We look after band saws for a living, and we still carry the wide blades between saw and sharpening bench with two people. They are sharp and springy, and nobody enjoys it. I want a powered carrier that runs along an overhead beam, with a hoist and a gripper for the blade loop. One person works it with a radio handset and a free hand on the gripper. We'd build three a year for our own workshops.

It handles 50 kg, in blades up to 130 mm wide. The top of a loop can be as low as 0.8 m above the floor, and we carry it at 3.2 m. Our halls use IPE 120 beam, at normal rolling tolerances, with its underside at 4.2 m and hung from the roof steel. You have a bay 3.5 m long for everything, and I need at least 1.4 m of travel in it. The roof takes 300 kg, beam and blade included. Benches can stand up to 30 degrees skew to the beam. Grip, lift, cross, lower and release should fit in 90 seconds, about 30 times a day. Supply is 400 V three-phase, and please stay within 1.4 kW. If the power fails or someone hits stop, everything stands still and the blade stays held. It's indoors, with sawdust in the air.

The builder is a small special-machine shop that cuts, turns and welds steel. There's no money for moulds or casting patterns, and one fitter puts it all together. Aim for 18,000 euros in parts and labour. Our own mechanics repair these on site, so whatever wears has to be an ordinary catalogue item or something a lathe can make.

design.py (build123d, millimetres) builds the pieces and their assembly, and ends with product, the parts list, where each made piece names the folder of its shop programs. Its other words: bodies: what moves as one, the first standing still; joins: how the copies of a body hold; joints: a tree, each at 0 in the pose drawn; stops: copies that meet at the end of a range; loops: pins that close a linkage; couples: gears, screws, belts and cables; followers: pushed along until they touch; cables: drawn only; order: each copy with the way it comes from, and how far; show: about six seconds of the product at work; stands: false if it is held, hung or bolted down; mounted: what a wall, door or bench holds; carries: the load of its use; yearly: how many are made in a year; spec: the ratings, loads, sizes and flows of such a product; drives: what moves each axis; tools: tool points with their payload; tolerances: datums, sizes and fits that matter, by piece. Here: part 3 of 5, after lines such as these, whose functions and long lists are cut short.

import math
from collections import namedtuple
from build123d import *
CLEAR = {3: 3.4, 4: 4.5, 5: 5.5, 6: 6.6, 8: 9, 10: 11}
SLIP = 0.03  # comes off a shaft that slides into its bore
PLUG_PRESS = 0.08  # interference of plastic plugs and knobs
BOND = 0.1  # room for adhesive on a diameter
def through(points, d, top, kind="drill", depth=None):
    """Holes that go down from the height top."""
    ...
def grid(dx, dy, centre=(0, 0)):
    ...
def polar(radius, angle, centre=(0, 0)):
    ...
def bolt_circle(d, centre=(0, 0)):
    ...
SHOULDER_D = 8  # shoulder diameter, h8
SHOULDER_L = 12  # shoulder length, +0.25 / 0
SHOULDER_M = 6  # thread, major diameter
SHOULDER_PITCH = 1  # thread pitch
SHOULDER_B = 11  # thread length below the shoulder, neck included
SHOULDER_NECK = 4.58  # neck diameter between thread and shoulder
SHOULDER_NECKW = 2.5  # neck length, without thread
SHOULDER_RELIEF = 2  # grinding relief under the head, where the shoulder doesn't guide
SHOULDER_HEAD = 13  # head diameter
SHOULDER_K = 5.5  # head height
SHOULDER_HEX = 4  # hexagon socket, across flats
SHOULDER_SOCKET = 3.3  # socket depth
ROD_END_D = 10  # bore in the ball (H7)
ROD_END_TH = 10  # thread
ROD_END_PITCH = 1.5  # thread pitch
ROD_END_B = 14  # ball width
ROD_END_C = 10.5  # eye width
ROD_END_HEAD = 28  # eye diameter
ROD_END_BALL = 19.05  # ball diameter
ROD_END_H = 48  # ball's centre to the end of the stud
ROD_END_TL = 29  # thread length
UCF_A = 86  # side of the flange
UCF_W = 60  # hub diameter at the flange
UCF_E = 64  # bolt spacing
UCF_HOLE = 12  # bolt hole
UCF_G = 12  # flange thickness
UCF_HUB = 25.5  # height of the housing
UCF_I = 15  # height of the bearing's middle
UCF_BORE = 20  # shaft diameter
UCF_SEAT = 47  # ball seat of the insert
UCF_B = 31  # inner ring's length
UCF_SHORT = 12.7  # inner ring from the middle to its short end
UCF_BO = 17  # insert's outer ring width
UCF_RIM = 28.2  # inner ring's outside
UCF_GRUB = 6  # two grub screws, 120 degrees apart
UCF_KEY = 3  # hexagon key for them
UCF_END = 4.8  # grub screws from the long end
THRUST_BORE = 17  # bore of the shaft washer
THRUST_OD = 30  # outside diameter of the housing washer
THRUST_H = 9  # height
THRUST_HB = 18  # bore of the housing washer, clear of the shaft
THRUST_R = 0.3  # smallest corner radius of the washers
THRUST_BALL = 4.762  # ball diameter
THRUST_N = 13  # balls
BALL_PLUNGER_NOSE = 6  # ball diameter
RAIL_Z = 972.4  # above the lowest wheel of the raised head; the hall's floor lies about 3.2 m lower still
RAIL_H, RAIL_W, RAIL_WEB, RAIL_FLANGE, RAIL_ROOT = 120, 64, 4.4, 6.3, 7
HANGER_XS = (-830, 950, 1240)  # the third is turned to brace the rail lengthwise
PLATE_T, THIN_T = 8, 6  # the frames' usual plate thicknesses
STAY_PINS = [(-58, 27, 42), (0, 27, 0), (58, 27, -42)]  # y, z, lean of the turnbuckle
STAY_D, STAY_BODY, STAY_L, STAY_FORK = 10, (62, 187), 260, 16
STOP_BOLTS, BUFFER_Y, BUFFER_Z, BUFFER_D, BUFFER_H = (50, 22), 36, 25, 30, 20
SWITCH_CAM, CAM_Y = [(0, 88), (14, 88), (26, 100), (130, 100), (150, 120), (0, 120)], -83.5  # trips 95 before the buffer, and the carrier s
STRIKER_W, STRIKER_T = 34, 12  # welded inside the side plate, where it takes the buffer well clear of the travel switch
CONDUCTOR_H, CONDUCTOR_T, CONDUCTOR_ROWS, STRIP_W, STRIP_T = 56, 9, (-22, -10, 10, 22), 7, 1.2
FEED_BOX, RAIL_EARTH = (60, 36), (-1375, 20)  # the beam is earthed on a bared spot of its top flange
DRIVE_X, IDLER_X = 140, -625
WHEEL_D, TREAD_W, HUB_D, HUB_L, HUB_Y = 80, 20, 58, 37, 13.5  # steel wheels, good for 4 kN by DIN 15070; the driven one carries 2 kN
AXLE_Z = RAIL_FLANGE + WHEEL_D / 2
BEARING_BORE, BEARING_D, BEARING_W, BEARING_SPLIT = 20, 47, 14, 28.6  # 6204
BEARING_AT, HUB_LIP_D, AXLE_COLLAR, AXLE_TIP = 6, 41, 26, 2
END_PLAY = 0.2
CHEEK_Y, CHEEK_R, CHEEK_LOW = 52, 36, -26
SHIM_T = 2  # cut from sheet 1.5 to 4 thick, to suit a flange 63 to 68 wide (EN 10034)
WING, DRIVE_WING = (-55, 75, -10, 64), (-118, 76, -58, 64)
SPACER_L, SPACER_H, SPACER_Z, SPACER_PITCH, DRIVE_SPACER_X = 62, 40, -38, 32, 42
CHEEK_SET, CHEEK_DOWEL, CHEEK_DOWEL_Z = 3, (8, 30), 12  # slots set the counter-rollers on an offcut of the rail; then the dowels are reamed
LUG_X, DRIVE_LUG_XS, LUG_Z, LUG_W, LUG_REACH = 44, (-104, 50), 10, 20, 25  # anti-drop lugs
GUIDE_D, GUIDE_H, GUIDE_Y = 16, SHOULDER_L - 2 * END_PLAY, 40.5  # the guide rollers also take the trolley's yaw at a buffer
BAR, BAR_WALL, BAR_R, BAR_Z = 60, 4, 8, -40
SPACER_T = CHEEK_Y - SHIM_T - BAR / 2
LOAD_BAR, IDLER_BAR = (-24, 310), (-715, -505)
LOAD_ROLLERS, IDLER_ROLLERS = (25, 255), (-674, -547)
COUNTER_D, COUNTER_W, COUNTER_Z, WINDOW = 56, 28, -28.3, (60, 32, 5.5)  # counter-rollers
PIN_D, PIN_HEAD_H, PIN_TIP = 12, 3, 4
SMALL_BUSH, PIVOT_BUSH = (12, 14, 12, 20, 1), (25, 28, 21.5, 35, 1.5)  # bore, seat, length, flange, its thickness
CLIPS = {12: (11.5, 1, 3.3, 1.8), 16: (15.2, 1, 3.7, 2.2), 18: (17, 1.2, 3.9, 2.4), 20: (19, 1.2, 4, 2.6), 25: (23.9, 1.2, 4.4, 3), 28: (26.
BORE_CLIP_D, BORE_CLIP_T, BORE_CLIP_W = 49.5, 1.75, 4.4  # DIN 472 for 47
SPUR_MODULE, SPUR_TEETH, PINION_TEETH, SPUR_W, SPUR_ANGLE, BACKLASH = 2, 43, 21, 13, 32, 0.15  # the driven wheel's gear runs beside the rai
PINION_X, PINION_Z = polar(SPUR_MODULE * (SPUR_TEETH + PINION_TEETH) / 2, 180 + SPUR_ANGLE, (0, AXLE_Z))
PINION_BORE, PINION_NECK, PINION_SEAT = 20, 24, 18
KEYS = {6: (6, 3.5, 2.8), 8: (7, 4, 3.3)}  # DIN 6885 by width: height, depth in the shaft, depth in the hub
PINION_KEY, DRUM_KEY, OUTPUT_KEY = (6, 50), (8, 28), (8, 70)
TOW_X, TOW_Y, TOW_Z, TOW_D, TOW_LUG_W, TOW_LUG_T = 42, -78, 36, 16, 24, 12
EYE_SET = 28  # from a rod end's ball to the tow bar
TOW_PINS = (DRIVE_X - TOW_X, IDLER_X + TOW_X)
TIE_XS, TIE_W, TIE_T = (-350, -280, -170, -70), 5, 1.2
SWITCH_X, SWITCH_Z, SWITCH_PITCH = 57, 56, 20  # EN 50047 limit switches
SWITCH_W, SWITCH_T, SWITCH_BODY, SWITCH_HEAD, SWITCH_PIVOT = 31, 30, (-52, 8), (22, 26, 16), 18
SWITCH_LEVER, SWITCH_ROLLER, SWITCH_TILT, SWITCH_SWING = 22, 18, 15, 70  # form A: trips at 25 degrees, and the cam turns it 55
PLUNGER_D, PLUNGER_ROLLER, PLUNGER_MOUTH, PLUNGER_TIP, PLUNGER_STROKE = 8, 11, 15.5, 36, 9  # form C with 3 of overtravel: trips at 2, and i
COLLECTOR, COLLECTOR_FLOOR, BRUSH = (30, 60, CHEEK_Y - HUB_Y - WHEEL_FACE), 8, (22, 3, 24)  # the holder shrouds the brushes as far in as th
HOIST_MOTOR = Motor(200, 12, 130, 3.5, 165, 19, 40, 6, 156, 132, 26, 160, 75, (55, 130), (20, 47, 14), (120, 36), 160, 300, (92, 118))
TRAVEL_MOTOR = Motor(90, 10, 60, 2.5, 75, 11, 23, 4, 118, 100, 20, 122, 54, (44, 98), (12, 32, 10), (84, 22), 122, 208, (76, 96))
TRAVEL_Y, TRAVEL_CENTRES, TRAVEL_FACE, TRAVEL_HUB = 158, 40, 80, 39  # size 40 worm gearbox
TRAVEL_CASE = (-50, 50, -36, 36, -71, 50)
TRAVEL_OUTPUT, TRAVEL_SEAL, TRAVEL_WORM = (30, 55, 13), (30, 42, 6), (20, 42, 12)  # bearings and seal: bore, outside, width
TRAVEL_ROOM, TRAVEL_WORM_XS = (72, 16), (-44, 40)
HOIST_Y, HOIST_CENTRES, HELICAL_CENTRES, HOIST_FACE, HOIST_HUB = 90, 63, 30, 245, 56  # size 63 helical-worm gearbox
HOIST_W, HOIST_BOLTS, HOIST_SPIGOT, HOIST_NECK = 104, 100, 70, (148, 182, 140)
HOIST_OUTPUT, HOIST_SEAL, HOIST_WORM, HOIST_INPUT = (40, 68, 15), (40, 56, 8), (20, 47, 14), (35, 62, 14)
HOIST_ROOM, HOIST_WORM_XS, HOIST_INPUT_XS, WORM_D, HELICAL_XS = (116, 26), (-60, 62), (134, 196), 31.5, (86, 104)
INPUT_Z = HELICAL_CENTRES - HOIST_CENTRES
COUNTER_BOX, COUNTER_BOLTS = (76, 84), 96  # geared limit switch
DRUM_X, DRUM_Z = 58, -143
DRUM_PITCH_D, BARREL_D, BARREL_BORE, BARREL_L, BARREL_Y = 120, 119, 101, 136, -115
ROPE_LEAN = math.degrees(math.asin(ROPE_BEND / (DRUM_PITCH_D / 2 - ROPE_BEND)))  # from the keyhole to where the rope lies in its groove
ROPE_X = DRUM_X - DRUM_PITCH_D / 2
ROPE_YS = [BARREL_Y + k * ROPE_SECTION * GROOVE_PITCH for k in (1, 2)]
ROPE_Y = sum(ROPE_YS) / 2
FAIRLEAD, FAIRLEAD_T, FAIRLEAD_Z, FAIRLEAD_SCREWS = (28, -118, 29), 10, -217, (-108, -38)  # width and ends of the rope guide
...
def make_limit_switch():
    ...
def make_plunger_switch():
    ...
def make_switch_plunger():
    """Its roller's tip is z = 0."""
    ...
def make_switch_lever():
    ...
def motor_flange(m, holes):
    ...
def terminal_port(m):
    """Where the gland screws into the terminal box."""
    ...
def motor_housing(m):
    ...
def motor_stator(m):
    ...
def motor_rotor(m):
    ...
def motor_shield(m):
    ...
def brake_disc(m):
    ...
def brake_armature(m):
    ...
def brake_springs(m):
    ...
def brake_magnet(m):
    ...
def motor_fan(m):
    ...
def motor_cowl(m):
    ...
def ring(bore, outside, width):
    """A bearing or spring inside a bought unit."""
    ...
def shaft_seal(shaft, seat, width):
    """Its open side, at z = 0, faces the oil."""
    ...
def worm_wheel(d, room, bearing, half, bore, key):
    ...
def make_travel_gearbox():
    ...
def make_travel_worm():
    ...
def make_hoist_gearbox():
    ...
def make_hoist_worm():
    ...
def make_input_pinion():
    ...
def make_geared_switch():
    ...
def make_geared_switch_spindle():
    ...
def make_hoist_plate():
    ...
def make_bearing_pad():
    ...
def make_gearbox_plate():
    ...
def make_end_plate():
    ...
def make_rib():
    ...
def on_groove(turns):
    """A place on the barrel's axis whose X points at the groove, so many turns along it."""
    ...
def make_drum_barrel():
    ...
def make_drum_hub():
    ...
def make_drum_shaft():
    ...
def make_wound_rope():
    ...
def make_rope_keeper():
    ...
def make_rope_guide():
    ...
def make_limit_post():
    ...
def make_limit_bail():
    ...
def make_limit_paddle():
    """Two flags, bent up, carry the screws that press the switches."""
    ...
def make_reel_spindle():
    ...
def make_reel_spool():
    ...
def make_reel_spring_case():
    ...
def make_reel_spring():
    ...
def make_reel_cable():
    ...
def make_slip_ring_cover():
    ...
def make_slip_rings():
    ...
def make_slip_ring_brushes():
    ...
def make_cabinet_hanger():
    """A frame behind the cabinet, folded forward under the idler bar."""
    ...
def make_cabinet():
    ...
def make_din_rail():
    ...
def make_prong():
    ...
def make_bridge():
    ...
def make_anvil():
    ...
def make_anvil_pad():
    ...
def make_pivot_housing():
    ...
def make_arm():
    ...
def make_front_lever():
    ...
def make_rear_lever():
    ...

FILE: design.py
def make_arm_stop():
    with BuildPart() as stop:
        Box(*ARM_STOP, align=STANDING)
        drill(ARM_STOP_HOLES)
    return stop.part


def make_pivot_shaft():
    with BuildPart() as shaft:
        turn(PIVOT_SHAFT, grooves=[clip_groove(PIVOT_D, PIVOT_CLIP_Y)])
    return shaft.part


def make_arm_gear():
    with BuildPart() as gear:
        disc(GEAR_D, 0, GEAR_T)
        disc(GEAR_SEAT_D, 0, GEAR_SEAT, SUBTRACT)
        block(0, GEAR_D, -GEAR_D, GEAR_D, 0, GEAR_SEAT, SUBTRACT)
        drill(GEAR_HOLES)
        cut_teeth(GEAR_MODULE, GEAR_TEETH, 0, GEAR_T, GEAR_ROOT_R)
    return gear.part


def make_jaw():
    with BuildPart() as jaw:
        disc(JAW_D, ARM_Y - ARM_W / 2, LANE[1])
    return jaw.part


def sleeve(outside, bore, z0, z1):
    with BuildPart() as tube:
        disc(outside, z0, z1)
        disc(bore, z0, z1, SUBTRACT)
    return tube.part


def make_jaw_pad():
    return sleeve(JAW_PAD_D, JAW_D + BOND, *LANE)


def make_guard_ring():
    """Covers the front of the wheel."""
    return sleeve(RING_D, RING_BORE, 0, RING_T)


def make_arm_axle():
    with BuildPart() as axle:
        turn(ARM_AXLE, grooves=[AXLE_GROOVE])
    return axle.part


def make_arm_wheel_hub():
    with BuildPart() as hub:
        turn(ARM_HUB, HUB_BORE, recess=HUB_GROOVE)
    return hub.part


def make_wheel_disc():
    with BuildPart() as web:
        disc(RIM_D - 2 * RIM_WALL - 0.2, 0, DISC_T)
        with BuildSketch() as openings:
            Circle(RING_BORE / 2 + 2)
            Rectangle(RIM_D, SPOKE_W, mode=SUBTRACT)
            Circle(ARM_HUB_D / 2 + 7, mode=SUBTRACT)
            fillet(openings.vertices(), 4)
            Circle(ARM_HUB_D / 2 + 0.1)
        extrude(amount=DISC_T, mode=SUBTRACT)
    return web.part


def make_wheel_rim():
    return sleeve(RIM_D, RIM_D - 2 * RIM_WALL, 0, RIM_L)


def make_wheel_tread():
    return sleeve(TREAD_D, RIM_D + BOND, COLLAR_L, RIM_L)


def make_wheel_collar():
    return sleeve(RING_D, RIM_D + BOND, 0, COLLAR_L)


def make_actuator_pin():
    return headed_pin(PIN_D, LEVER_GRIP)


def actuator_eye(way, reach):
    half = ARM_W / 2 - 0.3
    rod(ACT_EYE, (0, -half, 0), (0, half, 0))
    rod(ACT_EYE - 4, (0, 0, 0), (way * reach, 0, 0))
    rod(PIN_D, (0, -half, 0), (0, half, 0), SUBTRACT)


def make_actuator():
    """From its rear eye along +X; the worm motor points back."""
    start, end, mouth = ACT_XS
    d, z, length = ACT_MOTOR
    with BuildPart() as case:
        actuator_eye(1, 20)
        rod(ACT_ROD, (16, 0, 0), (start, 0, 0))
        slab(ACT_TUBE + 6, ACT_TUBE + z + 8, 14, start - 1, end + 1, at=(0, z / 2), plane=Plane.YZ)
        rod(ACT_TUBE, (end, 0, 0), (mouth, 0, 0))
        rod(d - 1, ((start + end) / 2, 0, z), ((start + end) / 2, length, z))
        rod(ACT_ROD + 0.1, (start + 6, 0, 0), (mouth, 0, 0), SUBTRACT)
        rod(14, (start, 0, 0), (mouth - 5, 0, 0))  # lead screw
    return case.part


def make_actuator_rod():
    with BuildPart() as ram:
        actuator_eye(-1, 32)
        rod(ACT_ROD, (-ACT_ROD_L, 0, 0), (-30, 0, 0))
        rod(14.2, (-ACT_ROD_L, 0, 0), (-36, 0, 0), SUBTRACT)
    return ram.part


def guard_tube(length):
    """Mitred at both ends; its long side is +Y."""
    with BuildPart() as tube:
        box_tube(GUARD_TUBE, GUARD_TUBE, GUARD_WALL, GUARD_R, -length / 2, length / 2)
        for side in (-1, 1):
            split(bisect_by=Plane(origin=(side * (length - GUARD_TUBE) / 2, 0, 0), z_dir=(-side, 1, 0)))
        drill(GUARD_VENT)
    return tube.part


def make_guard_rail():
    return guard_tube(GUARD_W)


def make_guard_post():
    return guard_tube(GUARD_H)


def make_guard_strut():
    with BuildPart() as strut:
        box_tube(GUARD_TUBE, GUARD_TUBE, GUARD_WALL, GUARD_R, -STRUT_L / 2, STRUT_L / 2)
        drill(GUARD_VENT)
    return strut.part


def make_guard_foot():
    with BuildPart() as foot:
        slab(GUARD_FOOT[1] - GUARD_FOOT[0], TUBE, 3, 0, THIN_T, at=(sum(GUARD_FOOT) / 2, 0))
        drill(through([(GUARD_BOLTS[0], k * GUARD_BOLTS[1]) for k in (-1, 1)], CLEAR[6] + 0.9, THIN_T))
    return foot.part


def make_guard_pad():
    with BuildPart() as pad:
        slab(GUARD_FOOT[1] - GUARD_FOOT[0], TUBE, 3, 0, PLATE_T, at=(sum(GUARD_FOOT) / 2, 0))
        drill(GUARD_PAD_HOLES)
    return pad.part


def make_mesh():
    with BuildPart() as mesh:
        with GridLocations(MESH_PITCH, 0, MESH_COUNT[0], 1):
            Cylinder(MESH_WIRE / 2, GUARD_H - 2 * GUARD_TUBE, rotation=(90, 0, 0))
        with Locations((0, 0, 0.8 - MESH_WIRE)):
            with GridLocations(0, MESH_PITCH, 1, MESH_COUNT[1]):
                Cylinder(MESH_WIRE / 2, GUARD_W - 2 * GUARD_TUBE, rotation=(0, 90, 0))
    return mesh.part


def make_button_plate():
    with BuildPart() as holder:
        slab(*BUTTON_PLATE, 3, 0, THIN_T)
        drill(through([(0, 0)], PANEL_HOLE, THIN_T))
    return holder.part


def make_grip_button():
    """Its collar bears on z = 0."""
    with BuildPart() as button:
        disc(29, 0, 4)
        disc(20, 4, 9)
        disc(22, -16, 0)
        disc(19, -BUTTON_L, -16)
    return button.part


def make_sensor():
    """Its lock nut bears on z = 0; the sensing face is at -Z."""
    with BuildPart() as sensor:
        turn([(12, -SENSOR_L, 20), (8, 20, 26)])
        hexagon(17, 0, 4)
    return sensor.part


def enclosure(ports, board=False):
    with BuildPart() as box:
        length, width, height = BOX
        slab(length, width, 5, 0, height)
        slab(length - 2 * BOX_WALL, width - 2 * BOX_WALL, 2, BOX_WALL, height, SUBTRACT)
        for spot in grid(*LID_SCREWS):
            disc(8, 0, height, at=spot)
        if board:
            for spot in grid(*BOARD_SCREWS):
                disc(7, 0, BOARD_Z, at=spot)
            drill(BOARD_TAPS)
        else:
            block(-30, 30, -4, 12, 0, 17)  # terminal strip
            with Locations((0, 4, 17)):
                with GridLocations(5.5, 8, 10, 2):
                    Cylinder(2, 6, mode=SUBTRACT)
        drill(ports + LID_TAPS + through(BOX_SCREWS, CLEAR[3], BOX_WALL))
    return box.part


def make_box_lid():
    with BuildPart() as lid:
        slab(*BOX[:2], 5, 0, LID_H)
        fillet(lid.edges().group_by(Axis.Z)[-1], 1.5)
        slab(BOX[0] - 20, BOX[1] - 2 * BOX_WALL, 2, 0, LID_H - BOX_WALL, SUBTRACT)
        drill(through(grid(*LID_SCREWS), CLEAR[3], LID_H))
    return lid.part


def make_relay_board():
    with BuildPart() as board:
        block(-BOARD[0] / 2, BOARD[0] / 2, -BOARD[1] / 2, BOARD[1] / 2, 0, BOARD_T)
        drill(through(grid(*BOARD_SCREWS), 3.2, BOARD_T))
    return board.part


# ---- Standard parts

HEXAGONS = {4: (7, 2.8, 3.2), 5: (8, 3.5, 4.7), 6: (10, 4, 5.2), 8: (13, 5.3, 6.8), 10: (16, 6.4, 8.4)}  # across flats, head, nut
CAPS = {3: (5.5, 2.5), 4: (7, 3), 5: (8.5, 4), 6: (10, 5), 8: (13, 6), 10: (16, 8)}  # head, key


def hex_bolt(d, length):
    with BuildPart() as bolt:
        hexagon(HEXAGONS[d][0], 0, HEXAGONS[d][1])
        turn([(d, -length, 1)])
    return bolt.part


def cap_screw(d, length):
    with BuildPart() as screw:
        turn([(d, -length, 0), (CAPS[d][0], 0, d)])
        hexagon(CAPS[d][1], 0.45 * d, d, SUBTRACT)
    return screw.part


def sunk_screw(d, length):
    with BuildPart() as screw:
        spin([(0, -length), (d - 1, -length), (d, 0.5 - length), (d, -0.62 * d), (2.24 * d, 0), (0, 0)])
        hexagon({4: 2.5, 6: 4, 8: 5}[d], -0.45 * d, 0, SUBTRACT)
    return screw.part


def button_screw(d, length):
    with BuildPart() as screw:
        spin([(0, -length), (d - 1, -length), (d, 0.5 - length), (d, 0), (1.9 * d, 0), (1.9 * d, 0.08 * d), (1.72 * d, 0.22 * d), (0.76 * d, 0.55 * d), (0, 0.55 * d)])
        hexagon({4: 2.5, 5: 3}[d], 0.15 * d, d, SUBTRACT)
    return screw.part


def set_screw(d, length):
    with BuildPart() as screw:
        turn([(d, -length, 0)])
        hexagon(d / 2, -0.7 * d, 0, SUBTRACT)
    return screw.part


def nut(d, across, height):
    with BuildPart() as part:
        hexagon(across, 0, height)
        disc(d, 0, height, SUBTRACT)
    return part.part


def lock_nut(d):
    across, _, height = HEXAGONS[d]
    top = height + max(0.3 * d, 1.8)
    with BuildPart() as part:
        hexagon(across, 0, height)
        spin([(0, height), (0.94 * across, height), (0.8 * across, top), (0, top)])
        disc(d, 0, 2 * d, SUBTRACT)
    return part.part


def dowel(d, length):
    with BuildPart() as pin:
        turn([(d, 0, length)])
    return pin.part


def parallel_key(width, length):
    """Lies along Z on x = 0."""
    with BuildPart() as key:
        with BuildSketch(Plane.YZ):
            SlotOverall(length, width, rotation=90)
        extrude(amount=KEYS[width][0])
    return key.part


def circlip(d):
    groove, thickness, lug, width = CLIPS[d]
    with BuildPart() as clip:
        with BuildSketch():
            with Locations((0, 0.2 * width)):
                Circle(groove / 2 + 0.8 * width)
            eyes = [polar((groove + lug) / 2, 270 + k * 360 / groove) for k in (-1, 1)]
            with Locations(*eyes):
                Circle(0.55 * lug)
                Circle(0.85, mode=SUBTRACT)
            Circle(groove / 2, mode=SUBTRACT)
            Rectangle(3, d, align=(Align.CENTER, Align.MAX), mode=SUBTRACT)
        extrude(amount=thickness)
    return clip.part


def make_bore_circlip():
    with BuildPart() as clip:
        with BuildSketch():
            Circle(BORE_CLIP_D / 2)
            with Locations((0, -0.2 * BORE_CLIP_W)):
                Circle(BORE_CLIP_D / 2 - 0.8 * BORE_CLIP_W, mode=SUBTRACT)
            with Locations(*(polar(BORE_CLIP_D / 2 - 3.6, 270 + k * 18) for k in (-1, 1))):
                Circle(2.8)
                Circle(1.25, mode=SUBTRACT)
            Rectangle(7.3, BORE_CLIP_D, align=(Align.CENTER, Align.MAX), mode=SUBTRACT)
        extrude(amount=BORE_CLIP_T)
    return clip.part


def flanged_bush(bore, seat, length, flange, thickness):
    with BuildPart() as bush:
        spin([(bore, thickness - length), (seat - 1, thickness - length), (seat, thickness - length + 1), (seat, 0), (flange, 0), (flange, thickness), (bore, thickness)])
    return bush.part


def gland(thread, across, height, bore):
    with BuildPart() as part:
        disc(across - 1, 0, height)
        fillet(part.edges().sort_by(Axis.Z)[-1], (across - bore) / 3)
        hexagon(across, 0, 0.2 * height)
        hexagon(across, 0.4 * height, 0.7 * height)
        disc(thread, -8, 0)
        disc(bore, -8, height, SUBTRACT)
    return part.part


def tube_plug(w, h, wall, r):
    with BuildPart() as plug:
        slab(w, h, r, 0, 3)
        chamfer(plug.edges().group_by(Axis.Z)[-1], 1)
        slab(w - 2 * wall - 3, h - 2 * wall - 3, 2.5, -12, 0)
        for z in (-10.5, -7.5, -4.5):  # ribs as fitted; free, they are 1 wider
            slab(w - 2 * wall + PLUG_PRESS, h - 2 * wall + PLUG_PRESS, r - wall + 0.5, z, z + 1.5)
        slab(w - 2 * wall - 7, h - 2 * wall - 7, 1, -12, 0, SUBTRACT)
    return plug.part


def clip_eye(bore):
    """Where a clip holds its cable: beside the screw, and above the face."""
    return -bore / 2 - 6.5, bore / 2 + P_CLIP_T + 0.05


def cable_clip(bore):
    """The cable runs along Y; without the rubber liner that grips it"""
    x, z = clip_eye(bore)
    ends = [(x, k * P_CLIP_W / 2, z) for k in (-1, 1)]
    with BuildPart() as clip:
        block(x, P_CLIP_W / 2, -P_CLIP_W / 2, P_CLIP_W / 2, 0, P_CLIP_T)
        rod(bore + 2 * P_CLIP_T, *ends)
        rod(bore, *ends, SUBTRACT)
        disc(CLEAR[4], 0, P_CLIP_T, SUBTRACT)
    return clip.part


def make_cable_tie():
    """Goes round the tow bar, at the origin, and the cables on it."""
    with BuildPart() as tie:
        with BuildSketch() as loop:
            SlotCenterPoint((-2, -7), (-4, -14), TOW_D)
            SlotCenterPoint((-11.5, -13.5), (-19, -13), TOW_D)
            SlotCenterPoint((-15, -3.5), (-11, 6), TOW_D)
            SlotCenterPoint((-5.5, 3), (0, 0), TOW_D)
            Polygon((0, 0), (-11, 6), (-19, -13), (-4, -14), align=None)
            inside = loop.sketch
            offset(amount=TIE_T)
            with Locations((-10, 16)):
                Rectangle(6, 5)  # ratchet head
            add(inside, mode=SUBTRACT)
        extrude(amount=TIE_W)
    return tie.part


# ---- Catalogue units


def make_shoulder_screw():
    down = (Align.CENTER, Align.CENTER, Align.MAX)
    with BuildPart() as screw:
        with Locations((0, 0, SHOULDER_L + SHOULDER_K)):
            Cylinder(SHOULDER_HEAD / 2, SHOULDER_K, align=down)
        chamfer(screw.edges().group_by(Axis.Z)[-1], 0.04 * SHOULDER_HEAD)
        with BuildSketch(Plane.XY.offset(SHOULDER_L + SHOULDER_K)):
            RegularPolygon(SHOULDER_HEX / 2, 6, major_radius=False)
        extrude(amount=-SHOULDER_SOCKET, mode=Mode.SUBTRACT)
        with Locations((0, 0, SHOULDER_L)):
            Cylinder(0.47 * SHOULDER_D, SHOULDER_RELIEF, align=down)
        with Locations((0, 0, SHOULDER_L - SHOULDER_RELIEF)):
            Cylinder(SHOULDER_D / 2, SHOULDER_L - SHOULDER_RELIEF, align=down)  # the ground shoulder
        chamfer(screw.edges().group_by(Axis.Z)[0], 0.03 * SHOULDER_D)
        Cylinder(SHOULDER_NECK / 2, SHOULDER_NECKW, align=down)
        with Locations((0, 0, -SHOULDER_NECKW)):
            Cylinder(SHOULDER_M / 2, SHOULDER_B - SHOULDER_NECKW, align=down)  # the thread, at its major diameter
        chamfer(screw.edges().group_by(Axis.Z)[0], 0.6 * SHOULDER_PITCH)
    return screw.part


def make_rod_end_body():
    with BuildPart() as body:
        with Locations(Location((0, 0, 0), (90, 0, 0))):
            Cylinder(ROD_END_HEAD / 2, ROD_END_C)
        fillet(body.edges().filter_by(GeomType.CIRCLE), ROD_END_C * 0.15)
        with BuildSketch(Plane.XZ):  # half of the neck and stud, turned about z
            with BuildLine():
                Polyline((0, -ROD_END_BALL / 4 - ROD_END_HEAD / 4), (ROD_END_TH * 0.58, -ROD_END_BALL / 4 - ROD_END_HEAD / 4), (ROD_END_TH * 0.56, -ROD_END_HEAD / 2 - ROD_END_PITCH), (ROD_END_TH / 2, ROD_END_TL - ROD_END_H), (ROD_END_TH / 2, ROD_END_PITCH - ROD_END_H), (ROD_END_TH / 2 - ROD_END_PITCH * 0.7, -ROD_END_H), (0, -ROD_END_H), close=True)
            make_face()
        revolve(axis=Axis.Z)
        with Locations(Location((0, ROD_END_C / 2, 0), (90, 0, 0)), Location((0, -ROD_END_C / 2, 0), (90, 0, 0))):
            Cylinder(ROD_END_BALL * 0.35 + ROD_END_HEAD * 0.15, ROD_END_C * 0.1, mode=Mode.SUBTRACT)  # the race lies a little below the eye's faces
        Sphere(ROD_END_BALL / 2 + 0.03, mode=Mode.SUBTRACT)
    return body.part


def make_rod_end_ball():
    with BuildPart() as ball:
        Sphere(ROD_END_BALL / 2)
        Box(ROD_END_BALL, ROD_END_B, ROD_END_BALL, mode=Mode.INTERSECT)
        with Locations(Location((0, 0, 0), (90, 0, 0))):
            Cylinder(ROD_END_D / 2, ROD_END_B, mode=Mode.SUBTRACT)
    return ball.part


def make_ucf_housing():
    with BuildPart() as housing:
        with BuildSketch():
            RectangleRounded(UCF_A, UCF_A, (UCF_A - UCF_E) / 2)
        extrude(amount=UCF_G)
        fillet(housing.edges().group_by(Axis.Z)[-1], 1.5)
        with Locations((0, 0, UCF_G)):
            Cone(UCF_W / 2 - 0.5, 0.46 * UCF_W, UCF_HUB - UCF_G, align=(Align.CENTER, Align.CENTER, Align.MIN))
        with Locations(Pos(0, 0, (UCF_G + UCF_HUB) / 2 + 1) * Rot(0, 0, -90) * Rot(0, 90, 0)):  # the grease nipple
            Cylinder(3.5, UCF_W / 2 + 4, align=(Align.CENTER, Align.CENTER, Align.MIN))
            Cylinder(2.2, UCF_W / 2 + 8, align=(Align.CENTER, Align.CENTER, Align.MIN))
        with Locations((0, 0, UCF_I)):
            Sphere(UCF_SEAT / 2 + 0.05, mode=Mode.SUBTRACT)  # the insert swivels in this seat
        with Locations((0, 0, UCF_I / 2)):
            Box(UCF_SEAT + 0.1, UCF_BO + 0.6, UCF_I, mode=Mode.SUBTRACT)  # the insert goes in here, turned on edge
        Cylinder(0.42 * UCF_A, 0.7 * UCF_G, mode=Mode.SUBTRACT)  # the back is hollow
        with GridLocations(UCF_E, UCF_E, 2, 2):
            Cylinder(UCF_HOLE / 2, 3 * UCF_G, mode=Mode.SUBTRACT)
    return housing.part


def make_ucf_outer_ring():
    with BuildPart() as ring:
        Sphere(UCF_SEAT / 2)
        Cylinder(UCF_SEAT, UCF_BO, mode=Mode.INTERSECT)
        Cylinder(UCF_RIM / 2 + 0.05, UCF_BO, mode=Mode.SUBTRACT)
        with Locations((0, 0, -UCF_BO / 2), (0, 0, UCF_BO / 2)):
            Cylinder(0.2 * UCF_RIM + 0.3 * UCF_SEAT, 2.4, mode=Mode.SUBTRACT)  # the seals lie a little deep
    return Pos(0, 0, UCF_I) * ring.part


def make_ucf_inner_ring():
    with BuildPart() as ring:
        Cylinder(UCF_RIM / 2, UCF_B, align=(Align.CENTER, Align.CENTER, Align.MIN))
        chamfer(ring.edges().filter_by(GeomType.CIRCLE), 0.6)
        Cylinder(UCF_BORE / 2, 3 * UCF_B, mode=Mode.SUBTRACT)
        for turn in (-100, 20):
            side = Pos(0, 0, UCF_B - UCF_END) * Rot(0, 0, turn) * Pos(UCF_RIM / 2, 0, 0) * Rot(0, 90, 0)
            with Locations(side):
                Cylinder(UCF_GRUB / 2, 1.6, mode=Mode.SUBTRACT)  # a grub screw, just under the surface
            with BuildSketch(Plane(side)):
                RegularPolygon(UCF_KEY / math.sqrt(3), 6)
            extrude(amount=-3, mode=Mode.SUBTRACT)
    return Pos(0, 0, UCF_I - UCF_SHORT) * ring.part


def thrust_helper(bore, outside):
    with BuildPart() as washer:
        Cylinder(outside / 2, (THRUST_H - 0.55 * THRUST_BALL) / 2, align=(Align.CENTER, Align.CENTER, Align.MIN))
        Cylinder(bore / 2, THRUST_H, mode=Mode.SUBTRACT)
        fillet(washer.edges().filter_by(GeomType.CIRCLE).group_by(Axis.Z)[0], THRUST_R)
        with Locations((0, 0, THRUST_H / 2 + 0.02 * THRUST_BALL - 0.02)):
            Torus((THRUST_BORE + THRUST_OD) / 4, 0.52 * THRUST_BALL, mode=Mode.SUBTRACT)  # the groove that the balls run in
    return washer.part


def make_thrust_housing_washer():
    return thrust_helper(THRUST_HB, THRUST_OD)


def make_thrust_balls():
    with BuildPart() as balls:
        Cylinder((THRUST_BORE + THRUST_OD) / 4 + 0.58 * THRUST_BALL, 0.35 * THRUST_BALL)  # the cage
        Cylinder((THRUST_BORE + THRUST_OD) / 4 - 0.58 * THRUST_BALL, THRUST_H, mode=Mode.SUBTRACT)
        with PolarLocations((THRUST_BORE + THRUST_OD) / 4, THRUST_N):
            Sphere(THRUST_BALL / 2)
    return Pos(0, 0, THRUST_H / 2) * balls.part


def make_thrust_shaft_washer():
    return Location((0, 0, THRUST_H), (180, 0, 0)) * thrust_helper(THRUST_BORE, THRUST_OD - 0.2)


# ---- Places. DOWN, FRONT, BACK, LEFT and RIGHT say where a piece's +Z points

DOWN, FRONT, BACK, RIGHT, LEFT = Rot(180, 0, 0), Rot(90, 0, 0), Rot(-90, 0, 0), Rot(0, 90, 0), Rot(0, -90, 0)
ACROSS, HALF, QUARTER, SAME = Plane.YZ.location, Rot(0, 0, 180), Rot(0, 0, 90), Location()
RAIL = Pos(0, 0, RAIL_Z)


def up(z):
    return Pos(0, 0, z)


def heads(place, holes, lift=0):
    """The screw of each hole, its head lifted off the hole's mouth by what it clamps."""
    return [place * Plane(origin=hole.at, z_dir=-Vector(hole.along)).location * up(lift) for hole in holes]


FEET = [RAIL * Pos(x, 0, RAIL_H) for x in HANGER_XS]
STAY_PLATES = [foot * up(PLATE_T) * way for foot, way in zip(FEET, (SAME, SAME, QUARTER))]
STAYS = [place * Pos(0, y, z) * Rot(lean, 0, 0) for place, pins in zip(STAY_PLATES, (STAY_PINS, STAY_PINS, STAY_PINS[::2])) for y, z, lean in pins]
STOPS = [RAIL * Pos(x, -RAIL_WEB / 2, RAIL_H / 2) * way for x, way in zip(STOP_XS, (HALF, DOWN))]
CONDUCTORS = RAIL * Pos(0, RAIL_WEB / 2, SWITCH_Z) * BACK
RAIL_LUG = RAIL * Pos(*RAIL_EARTH, RAIL_H) * QUARTER

CHEEKS = [(DRIVE_X, -1), (IDLER_X, -1), (IDLER_X, 1), (DRIVE_X, 1)]  # trolley and side; the last one is driven
SIDE_PLATES = [RAIL * Pos(DRIVE_X, -CHEEK_Y) * FRONT, RAIL * Pos(IDLER_X, -CHEEK_Y - PLATE_T) * HALF * FRONT, RAIL * Pos(IDLER_X, CHEEK_Y + PLATE_T) * FRONT]
DRIVE_PLATE = RAIL * Pos(DRIVE_X, CHEEK_Y + PLATE_T) * FRONT
STRIKERS = [RAIL * Pos(x + side * WING[1], STRIKER_W / 2 - CHEEK_Y, RAIL_H / 2 - BUFFER_Z) * way for x, side, way in ((DRIVE_X, 1, LEFT), (IDLER_X, -1, RIGHT))]
WHEELS = [RAIL * Pos(x, side * HUB_Y, AXLE_Z) * (BACK if side > 0 else FRONT) for x, side in CHEEKS]
GUIDES = [RAIL * Pos(x + along, side * GUIDE_Y) * (SAME if side > 0 else HALF) for x, side in CHEEKS for along in (DRIVE_LUG_XS if (x, side) == CHEEKS[3] else (-LUG_X, LUG_X))]
SPACERS = [RAIL * Pos(x + DRIVE_SPACER_X * ((x, side) == CHEEKS[3]), side * BAR / 2, SPACER_Z) * (BACK if side > 0 else FRONT) for x, side in CHEEKS]
COUNTERS = [RAIL * Pos(x, 0, COUNTER_Z) * BACK for x in LOAD_ROLLERS + IDLER_ROLLERS]
TOW_EYES = [RAIL * Pos(x, TOW_Y, TOW_Z) * way for x, way in zip(TOW_PINS, (HALF, SAME))]
COLLECTOR_AT = RAIL * Pos(IDLER_X + SWITCH_X, CHEEK_Y, SWITCH_Z) * FRONT
SWITCHES = [*(RAIL * Pos(x, -CHEEK_Y - PLATE_T, SWITCH_Z) * FRONT for x in (DRIVE_X + SWITCH_X, IDLER_X - SWITCH_X)),
            RAIL * Pos(BAIL_X, POST_YS[0] + POST_T, TRIP_Z) * BACK * QUARTER, RAIL * Pos(BAIL_X, POST_YS[1], TRIP_Z) * FRONT * QUARTER]
SWITCH_LEVERS = [place * Pos(0, SWITCH_PIVOT, SWITCH_HEAD[2]) * Rot(0, 0, tilt) for place, tilt in zip(SWITCHES, (-SWITCH_TILT, SWITCH_TILT))]
PLUNGERS = [place * Pos(0, PLUNGER_TIP, SWITCH_T / 2) * FRONT for place in SWITCHES[2:]]

TRAVEL_BOX = RAIL * Pos(DRIVE_X + PINION_X, TRAVEL_Y, PINION_Z)
PINION = TRAVEL_BOX * Pos(0, -TRAVEL_Y) * BACK * Rot(0, 0, 180 / PINION_TEETH - SPUR_ANGLE)
TRAVEL_IN = TRAVEL_BOX * up(-TRAVEL_CENTRES) * RIGHT
TRAVEL_AT = TRAVEL_IN * up(TRAVEL_FACE)
HOIST_BOX = RAIL * Pos(DRUM_X, HOIST_Y, DRUM_Z)
HOIST_MID, HOIST_IN = HOIST_BOX * up(-HOIST_CENTRES) * RIGHT, HOIST_BOX * up(INPUT_Z) * RIGHT
HOIST_AT = HOIST_IN * up(HOIST_FACE)
SHAFT = RAIL * Pos(DRUM_X, 0, DRUM_Z) * BACK * HALF
BARREL = SHAFT * up(BARREL_Y)
COILS = [BARREL * on_groove(turns + ROPE_LEAN / 360) for turns in KEYHOLE_TURNS]
ANCHORS = [BARREL * on_groove(turns) * Pos(math.sqrt(BARREL_BORE ** 2 - FERRULE[0] ** 2) / 2, 0) * LEFT for turns in KEYHOLE_TURNS]
KEEPERS = [RAIL * Pos(x, BARREL_Y + BARREL_L / 2, DRUM_Z) * way * ACROSS * up(-KEEPER_T) for x, way in zip(FRAME_INSIDE, (HALF, SAME))]
GEARED_SWITCH = HOIST_BOX * BACK * up(HOIST_W / 2)
GEARBOX_PLATE = RAIL * Pos(0, BAR / 2 + PLATE_T) * FRONT
END_PLATE_AT, RIB_AT = RAIL * Pos(FRAME_INSIDE[0] - THIN_T, 0) * ACROSS, RAIL * Pos(FRAME_INSIDE[1], 0) * ACROSS
HOIST_PLATE_AT = RAIL * Pos(0, FRAME_FRONT) * FRONT
PAD = RAIL * Pos(DRUM_X, FRAME_FRONT, DRUM_Z) * BACK
ROPE_GUIDE = RAIL * Pos(FRAME_INSIDE[0], 0, FAIRLEAD_Z - FAIRLEAD_T / 2)
BAIL = RAIL * Pos(BAIL_X, 0, BAIL_Z)
FLAGS = [BAIL * Pos(0, y, BAIL_D / 2 + FLAG_Z) * RIGHT for y in FLAG_YS]
POSTS = [BAIL * Pos(0, y + POST_T) * FRONT for y in POST_YS]
REEL = RAIL * Pos(FRAME_INSIDE[0] - THIN_T, REEL_Y, REEL_Z) * RIGHT
SWITCH_GLANDS = [*(place * Pos(0, SWITCH_BODY[0], SWITCH_T / 2) * FRONT for place in SWITCHES), GEARED_SWITCH * Pos(COUNTER_BOX[0] / 2, 0, COUNTER_BOX[1] - 20) * RIGHT]

CABINET = RAIL * Pos(*CABINET_AT)
GLANDS = [*(CABINET * Pos(CABINET_W / 2, y, z) * RIGHT for z in GLAND_ZS for y in GLAND_YS), HOIST_AT * Pos(*terminal_port(HOIST_MOTOR)), TRAVEL_AT * Pos(*terminal_port(TRAVEL_MOTOR)),
          CABINET * Pos(-CABINET_W / 2, *RESISTOR_GLAND) * LEFT]
RESISTOR_SEAT = CABINET * Pos(RESISTOR_AT[0], CABINET_DEPTH / 2 + CARRIER_T, RESISTOR_AT[1]) * BACK
VENTS = [CABINET * Pos(-CABINET_W / 2, LOUVRE_Y, z) * LEFT for z in LOUVRE_ZS]

EARTH_LUGS = [CABINET * Pos(*FLOOR_STUD.at) * HALF, CABINET * Pos(*DOOR_STUD.at) * BACK]
DOOR_CLIPS = [CABINET * Pos(*pin.at) * BACK * QUARTER for pin in DOOR_CLIP_STUDS]
DOOR_FACE = CABINET * Pos(0, -CABINET_DEPTH / 2) * FRONT
LOCK, LAMP, ISOLATOR = DOOR_FACE * Pos(LOCK_X, 0), DOOR_FACE * Pos(*LAMP_AT), CABINET * Pos(*ISOLATOR_AT, -CABINET_H / 2) * DOWN
PANEL_AT = CABINET * Pos(0, CABINET_DEPTH / 2 - BOSS_H) * FRONT
ON_RAILS = {name: [PANEL_AT * Pos(x, DIN_ZS[rail], PANEL_T + DIN_H) for x in xs] for name, (*_, rail, xs) in DEVICES.items()}

BLOCK = RAIL * Pos(ROPE_X, ROPE_Y, HEAD_Z + BLOCK_Z + BLOCK_H / 2)
HOOK = RAIL * Pos(ROPE_X, ROPE_Y + SWIVEL_Y, HEAD_Z)
SWIVEL = HOOK * Rot(0, 0, HEAD_TURN)
HEAD = SWIVEL * Rot(0, -HEAD_SWAY, 0)
INDEX = SWIVEL * up(FORK_ZS[1])
DETENT = HOOK * Pos(0, -DETENT_R, FORK_ZS[1] + PLATE_T + math.sqrt(BALL_PLUNGER_NOSE ** 2 - DETENT_HOLE ** 2) / 2)  # the middle of the seated ball
FERRULES = [BLOCK * Pos(0, y - ROPE_Y, BLOCK_H / 2 - BLOCK_WALL) * DOWN for y in ROPE_YS]
SIDES = (1, -1)  # right, left
CROSSBAR = HEAD * Pos(0, CROSSBAR_Y, CROSSBAR_Z)
PRONGS = [CROSSBAR * Pos(side * CROSSBAR_L / 2, 0) * Rot(0, 0, -side * PRONG_SPLAY) * Pos(side * TUBE / 2, -1 - TUBE / 2) * QUARTER for side in SIDES]
BRIDGES = [HEAD * Pos(side * BRIDGE_X, BACK_Y - PLATE_T - BRIDGE_L, CROSSBAR_Z - TUBE) * QUARTER for side in SIDES]
BRIDGE_CAPS = [HEAD * Pos(side * BRIDGE_X, BACK_Y - PLATE_T, CROSSBAR_Z - TUBE) * BACK for side in SIDES]
ANVILS = [HEAD * Pos(side * BRIDGE_X, BACK_Y + PLATE_T, ANVIL_Z) * QUARTER for side in SIDES]
BACK_PLATE_AT = HEAD * Pos(0, BACK_Y + PLATE_T) * FRONT
PIVOTS = [HEAD * Pos(side * PIVOT_X, 0, PIVOT_Z) for side in SIDES]
ARM_STOPS = [BACK_PLATE_AT * Pos(side * ARM_STOP_AT[0], ARM_STOP_AT[1], PLATE_T) * Rot(0, 0, 90 + side * ARM_STOP_FACING) for side in SIDES]
ARMS = [pivot * Rot(0, 90 - side * (90 - ARM_ANGLE), 0) for pivot, side in zip(PIVOTS, SIDES)]
LEVERS = [pivot * Rot(0, side * (90 - LEVER_ANGLE) - 90, 0) * BACK for pivot, side in zip(PIVOTS, SIDES)]
RIMS = [arm * Pos(ARM_REACH, 0) * BACK for arm in ARMS]
ARM_HUBS = [arm * Pos(ARM_REACH, ARM_HUB_Y) * FRONT for arm in ARMS]
JAWS = [arm * Pos(JAW_REACH, 0) * BACK for arm in ARMS]
ROD_EYE, CASE_EYE = (HEAD * Pos(side * LUG_AT[0], ARM_Y, LUG_AT[1]) for side in SIDES)
ACTUATOR_PINS = [eye * Pos(0, LEVER_FRONT - ARM_Y) * BACK for eye in (ROD_EYE, CASE_EYE)]
HANG_PIN = SWIVEL * Pos(0, FORK_D / 2) * FRONT
GUARD = HEAD * Pos(0, GUARD_Y, GUARD_Z) * FRONT
BUTTON = GUARD * Pos(BUTTON_X, CROSSBAR_Z + TUBE / 2 + PORT_Z - GUARD_Z, THIN_T)  # level with its entry in the relay box
GUARD_PADS = [CROSSBAR * Pos(side * GUARD_POST_X, -TUBE / 2) * FRONT * (SAME if side > 0 else HALF) for side in SIDES]
TAB = HEAD * Pos(-BRIDGE_X - TUBE / 2, sum(LANE) / 2, ANVIL_Z - TUBE / 2 - ANVIL_PAD[1] + SENSOR_GAP + SENSOR_L - THIN_T) * QUARTER
SENSORS = [*(BACK_PLATE_AT * Pos(*spot) * DOWN for spot in ARM_SENSORS), TAB * Pos(0, SENSOR_SET, THIN_T)]
LEAD_CLIP_AT = BACK_PLATE_AT * Pos(*LEAD_CLIP) * DOWN
P_CLIPS = [HEAD * Pos(x, HANGER_T / 2, z) * BACK * QUARTER for x, z in HANGER_CLIPS]
BOX_POST = HEAD * Pos(BOX_POST_X, BACK_Y + PLATE_T + THIN_T) * FRONT
BOXES = [*(CROSSBAR * Pos(side * BRIDGE_X, -BOX_SCREWS[0][1], TUBE / 2) for side in SIDES), BOX_POST * Pos(0, JUNCTION_Z) * QUARTER * DOWN * Pos(0, -BOX_SCREWS[0][1])]  # relay, sensor, junction
BOX_GLANDS = [place for box, ports in zip(BOXES, (RELAY_PORTS, SENSOR_PORTS, JUNCTION_PORTS)) for place in heads(box, ports)]
BOX_GLANDS += heads(BOXES[0], BUTTON_PORT)
LEAD_GLAND = heads(BOXES[2], LEAD_PORT)[0]

if __name__ == "__main__":
    foot, stay_plate, turnbuckle, end_stop, buffer, conductor, brush = make_hanger_foot(), make_stay_plate(), make_turnbuckle(), make_end_stop(), make_buffer(), make_conductor(), make_collector_brush()
    side_plate, axle, wheel, lug, guide, tow_lug, spacer = make_side_plate(), make_trolley_axle(), make_trolley_wheel(), make_drop_lug(), make_guide_roller(), make_tow_lug(), make_cheek_spacer()
    counter_roller, roller_pin, rod_end, rod_end_ball, tie, shoulder_screw = make_counter_roller(), make_roller_pin(), make_rod_end_body(), make_rod_end_ball(), make_cable_tie(), make_shoulder_screw()
    limit_switch, switch_lever, drum_hub, wound_rope, rope_keeper, limit_post = make_limit_switch(), make_switch_lever(), make_drum_hub(), make_wound_rope(), make_rope_keeper(), make_limit_post()
    prong, bridge, anvil, anvil_pad, pivot_housing, arm, pivot_shaft = make_prong(), make_bridge(), make_anvil(), make_anvil_pad(), make_pivot_housing(), make_arm(), make_pivot_shaft()
    front_lever, rear_lever, arm_gear, jaw, jaw_pad, guard_ring, arm_axle = make_front_lever(), make_rear_lever(), make_arm_gear(), make_jaw(), make_jaw_pad(), make_guard_ring(), make_arm_axle()
    arm_hub, wheel_disc, wheel_rim, wheel_tread, actuator_pin, sensor, lid = make_arm_wheel_hub(), make_wheel_disc(), make_wheel_rim(), make_wheel_tread(), make_actuator_pin(), make_sensor(), make_box_lid()
    guard_rail, guard_post, guard_strut, guard_foot, din_rail = make_guard_rail(), make_guard_post(), make_guard_strut(), make_guard_foot(), make_din_rail()
    inner_ring, outer_ring = sleeve(BEARING_SPLIT, BEARING_BORE, 0, BEARING_W), sleeve(BEARING_D, BEARING_SPLIT + 0.1, 0, BEARING_W)
    small_bush, pivot_bush, bore_circlip, clips = flanged_bush(*SMALL_BUSH), flanged_bush(*PIVOT_BUSH), make_bore_circlip(), {d: circlip(d) for d in CLIPS}
    square_plug, arm_plug = tube_plug(TUBE, TUBE, TUBE_WALL, TUBE_R), tube_plug(ARM_H, ARM_W, ARM_WALL, ARM_R)
    bearing_seats = [place * up(BEARING_AT + k * BEARING_W) for place in WHEELS + ARM_HUBS for k in (1, 0)]

    def each(part, places):
        return [place * part for place in places]

    assembly = Compound(children=[
        RAIL * make_rail(),  # Rail-1
        *each(foot, FEET),  # Hanger foot
        *each(stay_plate, [place * ACROSS * up(-PLATE_T / 2) for place in STAY_PLATES]),  # Stay plate
        *each(cap_screw(6, 14), heads(RAIL, HANGER_TAPS, PLATE_T)),  # Hanger screw
        *each(turnbuckle, STAYS),  # Turnbuckle
        *each(hex_bolt(8, 30), [place * RIGHT * up(STAY_FORK / 2) for place in STAYS]),  # Stay bolt
        *each(lock_nut(8), [place * LEFT * up(STAY_FORK / 2) for place in STAYS]),  # Stay nut
        *each(end_stop, STOPS),  # End stop
        *each(hex_bolt(8, 25), heads(RAIL, RAIL_HOLES, PLATE_T)),  # Stop bolt
        *each(lock_nut(8), [place * DOWN for place in heads(RAIL, RAIL_HOLES, -RAIL_WEB)]),  # Stop nut
        *each(buffer, [place * Pos(0, BUFFER_Y, -side * BUFFER_Z) * LEFT for place, side in zip(STOPS, SIDES)]),  # Buffer
        *each(make_switch_cam(), [RAIL * Pos(x, CAM_Y) * way * FRONT * up(-PLATE_T / 2) for x, way in zip(STOP_XS, (SAME, HALF))]),  # Switch cam
        CONDUCTORS * make_conductor_housing(),  # Conductor housing-1
        *each(conductor, [CONDUCTORS * Pos(0, y) for y in CONDUCTOR_ROWS]),  # Conductor
        CONDUCTORS * make_conductor_end_cap(),  # Conductor end cap-1
        *each(sunk_screw(4, 14), heads(RAIL, CONDUCTOR_TAPS, CONDUCTOR_T)),  # Conductor screw
        RAIL_LUG * up(1) * cap_screw(6, 10),  # Earth screw-1

        RAIL * up(BAR_Z) * make_load_bar(),  # Load bar-1
        RAIL * up(BAR_Z) * make_idler_bar(),  # Idler bar-1
        *each(tube_plug(BAR, BAR, BAR_WALL, BAR_R), [RAIL * Pos(x, 0, BAR_Z) * way for ends in (LOAD_BAR, IDLER_BAR) for x, way in zip(ends, (LEFT, RIGHT))]),  # Bar plug
        *each(spacer, SPACERS),  # Cheek spacer
        *each(make_cheek_shim(), [place * up(SPACER_T) for place in SPACERS]),  # Cheek shim
        *each(side_plate, SIDE_PLATES),  # Side plate
        DRIVE_PLATE * make_drive_plate(),  # Drive plate-1
        *each(make_striker(), STRIKERS),  # Striker
        *each(sleeve(20, 10.5, 0, 2), [washer for place in SPACERS for washer in heads(place, SPACER_HOLES, SHIM_T + PLATE_T)]),  # Cheek washer
        *each(hex_bolt(10, 30), [screw for place in SPACERS for screw in heads(place, SPACER_HOLES, SHIM_T + PLATE_T + 2)]),  # Cheek screw
        *each(dowel(*CHEEK_DOWEL), [pin for place in SPACERS for pin in heads(place, SPACER_DOWELS, -SPACER_T)]),  # Cheek dowel
        *each(axle, WHEELS),  # Trolley axle
        *each(wheel, WHEELS),  # Trolley wheel
        WHEELS[3] * up(HUB_L - SPUR_W) * Rot(0, 0, 180 - SPUR_ANGLE) * stock_gear(SPUR_TEETH, HUB_D + SLIP),  # Wheel gear-1
        *each(inner_ring, bearing_seats),  # Wheel bearing inner ring
        *each(outer_ring, bearing_seats),  # Wheel bearing outer ring
        *each(bore_circlip, [place * up(BEARING_AT - BORE_CLIP_T) for place in WHEELS + ARM_HUBS]),  # Hub circlip
        *each(clips[BEARING_BORE], [place * up(BEARING_AT) * DOWN for place in WHEELS + ARM_HUBS]),  # Axle circlip
        *each(lug, [place * up(LUG_Z) for place in GUIDES]),  # Drop lug
        *each(guide, [place * up(LUG_Z - SHOULDER_L + END_PLAY) for place in GUIDES]),  # Guide roller
        *each(shoulder_screw, [place * up(LUG_Z) * DOWN for place in GUIDES]),  # Guide screw
        *each(counter_roller, [place * up(-COUNTER_W / 2) for place in COUNTERS]),  # Counter roller
        *each(small_bush, [place * way * up(COUNTER_W / 2) for place in COUNTERS for way in (SAME, DOWN)]),  # Roller bush
        *each(make_roller_spacer(), [place * way * up(END_PLAY) for place in COUNTERS for way in (SAME, DOWN)]),  # Roller spacer
        *each(roller_pin, [place * up(-BAR / 2) for place in COUNTERS]),  # Roller pin
        *each(clips[PIN_D], [place * up(BAR_GRIP - BAR / 2) for place in COUNTERS]),  # Roller circlip
        *each(tow_lug, [RAIL * Pos(x, TOW_Y, TOW_Z - ROD_END_B / 2 - TOW_LUG_T) for x in TOW_PINS]),  # Tow lug
        TOW_EYES[1] * RIGHT * up(EYE_SET) * make_tow_bar(),  # Tow bar-1
        *each(rod_end, [place * LEFT * QUARTER for place in TOW_EYES]),  # Rod end
        *each(rod_end_ball, [place * LEFT * QUARTER for place in TOW_EYES]),  # Rod end ball
        *each(nut(10, 16, 5), [place * Pos(EYE_SET, 0) * LEFT for place in TOW_EYES]),  # Rod end nut
        *each(cap_screw(10, 25), [place * up(ROD_END_B / 2) for place in TOW_EYES]),  # Tow screw
        *each(tie, [RAIL * Pos(x, TOW_Y, TOW_Z) * ACROSS for x in TIE_XS]),  # Cable tie
        COLLECTOR_AT * make_collector(),  # Current collector-1
        *each(brush, [COLLECTOR_AT * Pos(0, y) for y in CONDUCTOR_ROWS]),  # Collector brush
        *each(cap_screw(4, 16), [COLLECTOR_AT * Pos(k * SWITCH_PITCH / 2, 0, COLLECTOR_FLOOR) for k in (-1, 1)]),  # Collector screw
        *each(limit_switch, SWITCHES[:2]),  # Limit switch
        *each(switch_lever, SWITCH_LEVERS),  # Switch lever
        *each(make_plunger_switch(), SWITCHES[2:]),  # Plunger switch
        *each(make_switch_plunger(), PLUNGERS),  # Switch plunger
        *each(cap_screw(4, 40), [place * Pos(k * SWITCH_PITCH / 2, 0, SWITCH_T) for place in SWITCHES for k in (-1, 1)]),  # Switch screw
        *each(gland(16, 20, 24, 6.2), SWITCH_GLANDS),  # Switch gland

        PINION * make_pinion_shaft(),  # Pinion shaft-1
        PINION * up(HUB_Y + HUB_L - SPUR_W) * stock_gear(PINION_TEETH, PINION_BORE),  # Pinion gear-1
        PINION * Pos(PINION_SEAT / 2 - KEYS[6][1], 0, TRAVEL_Y) * parallel_key(*PINION_KEY),  # Pinion key-1
        PINION * up(PINION_GROOVE[1]) * clips[PINION_SEAT],  # Pinion circlip-1
        TRAVEL_BOX * make_travel_gearbox(),  # Travel gearbox-1
        PINION * up(TRAVEL_Y) * worm_wheel(2 * TRAVEL_CENTRES - TRAVEL_WORM[0], TRAVEL_ROOM, TRAVEL_OUTPUT, TRAVEL_HUB, PINION_SEAT, PINION_KEY[0]),  # Travel worm wheel-1
        TRAVEL_IN * make_travel_worm(),  # Travel worm-1
        *each(ring(*TRAVEL_OUTPUT), [TRAVEL_BOX * way * up(TRAVEL_ROOM[1]) for way in (FRONT, BACK)]),  # Travel output bearing
        *each(shaft_seal(*TRAVEL_SEAL), [TRAVEL_BOX * way * up(TRAVEL_CASE[3] - TRAVEL_SEAL[2]) for way in (FRONT, BACK)]),  # Travel output seal
        *each(ring(*TRAVEL_WORM), [TRAVEL_IN * up(x) for x in TRAVEL_WORM_XS]),  # Travel worm bearing
        *each(hex_bolt(6, 16), heads(TRAVEL_BOX, TRAVEL_GEARBOX_HOLES)),  # Travel gearbox screw
        TRAVEL_AT * motor_flange(TRAVEL_MOTOR, TRAVEL_MOTOR_TAPS),  # Travel motor flange-1
        TRAVEL_AT * motor_housing(TRAVEL_MOTOR),  # Travel motor housing-1
        TRAVEL_AT * motor_stator(TRAVEL_MOTOR),  # Travel motor stator-1
        TRAVEL_AT * motor_rotor(TRAVEL_MOTOR),  # Travel motor rotor-1
        *each(ring(*TRAVEL_MOTOR.bearing), [TRAVEL_AT * up(TRAVEL_MOTOR.fin_from) * DOWN, TRAVEL_AT * up(TRAVEL_MOTOR.body)]),  # Travel motor bearing
        TRAVEL_AT * motor_shield(TRAVEL_MOTOR),  # Travel motor end shield-1
        TRAVEL_AT * brake_disc(TRAVEL_MOTOR),  # Travel brake disc-1
        TRAVEL_AT * brake_armature(TRAVEL_MOTOR),  # Travel brake armature-1
        TRAVEL_AT * brake_magnet(TRAVEL_MOTOR),  # Travel brake magnet-1
        *each(ring(5, 8, 16), [TRAVEL_AT * place for place in brake_springs(TRAVEL_MOTOR)]),  # Travel brake spring
        TRAVEL_AT * motor_fan(TRAVEL_MOTOR),  # Travel motor fan-1
        TRAVEL_AT * motor_cowl(TRAVEL_MOTOR),  # Travel motor cowl-1
        *each(hex_bolt(5, 16), heads(TRAVEL_AT, TRAVEL_MOTOR_TAPS, PLATE_T)),  # Travel motor screw

        GEARBOX_PLATE * make_gearbox_plate(),  # Gearbox plate-1
        END_PLATE_AT * make_end_plate(),  # End plate-1
        RIB_AT * make_rib(),  # Rib-1
        HOIST_PLATE_AT * make_hoist_plate(),  # Hoist plate-1
        *each(hex_bolt(SIGHT_D, 12), heads(HOIST_PLATE_AT, HOIST_PLATE_HOLES[:1])),  # Sight screw
        *each(button_screw(5, 16), heads(HOIST_PLATE_AT, HOIST_PLATE_HOLES[1:])),  # Hoist plate screw
        PAD * make_bearing_pad(),  # Bearing pad-1
        *each(sleeve(12, 6.1, 0, PAD_SHIM), heads(PAD, PAD_EDGE_HOLES)),  # Pad shim
        *each(cap_screw(6, 16), heads(PAD, PAD_EDGE_HOLES, PAD_SHIM + THIN_T)),  # Pad screw
        PAD * up(PAD_T) * HALF * make_ucf_housing(),  # Flange bearing housing-1
        PAD * up(PAD_T) * make_ucf_outer_ring(),  # Flange bearing outer ring-1
        PAD * up(PAD_T) * make_ucf_inner_ring(),  # Flange bearing inner ring-1
        *each(sleeve(20, 10.5, 0, 2), heads(PAD, PAD_HOLES, UCF_G)),  # Flange bearing washer
        *each(hex_bolt(10, 25), heads(PAD, PAD_HOLES, UCF_G + 2)),  # Flange bearing screw
        SHAFT * make_drum_shaft(),  # Drum shaft-1
        *each(parallel_key(*DRUM_KEY), [SHAFT * Pos(SHAFT_D / 2 - KEYS[8][1], 0, z) for z, *_ in SHAFT_KEYWAYS[:2]]),  # Drum key
        SHAFT * Pos(SHAFT_D / 2 - KEYS[8][1], 0, HOIST_Y) * parallel_key(*OUTPUT_KEY),  # Output key-1
        *each(clips[SHAFT_D], [SHAFT * up(DRUM_FACES[0]) * DOWN, SHAFT * up(HOIST_Y + HOIST_HUB)]),  # Drum circlip
        BARREL * make_drum_barrel(),  # Drum barrel-1
        *each(drum_hub, [BARREL, BARREL * up(BARREL_L) * DOWN]),  # Drum hub
        *each(wound_rope, COILS),  # Wire rope
        *each(rope_keeper, KEEPERS),  # Rope keeper
        *each(cap_screw(4, 16), [screw for place in KEEPERS for screw in heads(place, KEEPER_HOLES, THIN_T)]),  # Keeper screw
        ROPE_GUIDE * make_rope_guide(),  # Rope guide-1
        *each(cap_screw(4, 16), heads(ROPE_GUIDE, FAIRLEAD_HOLES, THIN_T)),  # Rope guide screw
        HOIST_BOX * make_hoist_gearbox(),  # Hoist gearbox-1
        SHAFT * up(HOIST_Y) * worm_wheel(2 * HOIST_CENTRES - WORM_D, HOIST_ROOM, HOIST_OUTPUT, HOIST_HUB, SHAFT_D, OUTPUT_KEY[0]),  # Hoist worm wheel-1
        HOIST_MID * make_hoist_worm(),  # Hoist worm-1
        HOIST_IN * make_input_pinion(),  # Hoist input pinion-1
        *each(ring(*HOIST_OUTPUT), [HOIST_BOX * way * up(HOIST_ROOM[1]) for way in (FRONT, BACK)]),  # Hoist output bearing
        *each(shaft_seal(*HOIST_SEAL), [HOIST_BOX * way * up(HOIST_W / 2 - HOIST_SEAL[2]) for way in (FRONT, BACK)]),  # Hoist output seal
        *each(ring(*HOIST_WORM), [HOIST_MID * up(x) for x in HOIST_WORM_XS]),  # Hoist worm bearing
        *each(ring(*HOIST_INPUT), [HOIST_IN * up(x) for x in HOIST_INPUT_XS]),  # Hoist input bearing
        *each(sunk_screw(8, 25), heads(GEARBOX_PLATE, GEARBOX_PLATE_HOLES)),  # Hoist gearbox screw
        HOIST_AT * motor_flange(HOIST_MOTOR, through(bolt_circle(HOIST_MOTOR.bolts), 12, HOIST_MOTOR.flange_t)),  # Hoist motor flange-1
        HOIST_AT * motor_housing(HOIST_MOTOR),  # Hoist motor housing-1
        HOIST_AT * motor_stator(HOIST_MOTOR),  # Hoist motor stator-1
        HOIST_AT * motor_rotor(HOIST_MOTOR),  # Hoist motor rotor-1
        *each(ring(*HOIST_MOTOR.bearing), [HOIST_AT * up(HOIST_MOTOR.fin_from) * DOWN, HOIST_AT * up(HOIST_MOTOR.body)]),  # Hoist motor bearing
        HOIST_AT * motor_shield(HOIST_MOTOR),  # Hoist motor end shield-1
        HOIST_AT * brake_disc(HOIST_MOTOR),  # Hoist brake disc-1
        HOIST_AT * brake_armature(HOIST_MOTOR),  # Hoist brake armature-1
        HOIST_AT * brake_magnet(HOIST_MOTOR),  # Hoist brake magnet-1
        *each(ring(5, 8, 16), [HOIST_AT * place for place in brake_springs(HOIST_MOTOR)]),  # Hoist brake spring
        HOIST_AT * motor_fan(HOIST_MOTOR),  # Hoist motor fan-1
        HOIST_AT * motor_cowl(HOIST_MOTOR),  # Hoist motor cowl-1
        *each(hex_bolt(10, 40), [HOIST_AT * Pos(*spot, -HOIST_MOTOR.flange_t) * DOWN for spot in bolt_circle(HOIST_MOTOR.bolts)]),  # Hoist motor bolt
        *each(lock_nut(10), [HOIST_AT * Pos(*spot, HOIST_MOTOR.flange_t) for spot in bolt_circle(HOIST_MOTOR.bolts)]),  # Hoist motor nut
        GEARED_SWITCH * make_geared_switch(),  # Geared limit switch-1

        SHAFT * up(SHAFT_ENDS[1]) * make_geared_switch_spindle(),  # Geared switch spindle-1
        *each(cap_screw(6, 16), heads(HOIST_BOX, HOIST_GEARBOX_TAPS[4:], THIN_T)),  # Geared switch screw
        *each(limit_post, POSTS),  # Limit post
        *each(cap_screw(5, 35), heads(RIB_AT, RIB_HOLES[:4], POST_W)),  # Post screw
        *each(dowel(BAIL_PIN_D, BAIL_PIN_L), [POSTS[0] * Pos(*spot, -8) for spot in BAIL_PINS]),  # Bail stop pin
        BAIL * make_limit_bail(),  # Limit bail-1
        BAIL * up(BAIL_D / 2) * make_limit_paddle(),  # Limit paddle-1
        *each(button_screw(4, 10), heads(BAIL, BAIL_HOLES, PADDLE_T)),  # Paddle screw
        *each(hex_bolt(6, 16), [place * up(-PLUNGER_TIP - gap - HEXAGONS[6][1]) for place, gap in zip(FLAGS, TRIP_GAPS)]),  # Trip screw
        *each(nut(6, 10, 3), [place * up(PADDLE[0]) * way for place in FLAGS for way in (SAME, DOWN * up(PADDLE_T))]),  # Trip nut
        REEL * make_reel_spindle(),  # Reel spindle-1
        REEL * make_reel_spool(),  # Reel spool-1
        REEL * make_reel_spring_case(),  # Reel spring case-1
        REEL * make_reel_spring(),  # Reel spring-1
        REEL * make_reel_cable(),  # Reel cable-1
        REEL * make_slip_ring_cover(),  # Slip ring cover-1
        REEL * make_slip_rings(),  # Slip rings-1
        REEL * make_slip_ring_brushes(),  # Slip ring brushes-1
        *each(ring(*REEL_BEARING), [REEL * up(REEL_FLANGES[0] - 7) * DOWN, REEL * up(REEL_FLANGES[1])]),  # Reel bearing
        *each(hex_bolt(6, 16), [place * DOWN for place in heads(REEL, REEL_HOLES, -REEL_FOOT[1])]),  # Reel screw

        CABINET * make_cabinet_hanger(),  # Cabinet hanger-1
        CABINET * make_cabinet(),  # Cabinet-1
        *each(hex_bolt(8, 12), heads(CABINET, CABINET_TAPS[:4], CARRIER_T)),  # Cabinet screw
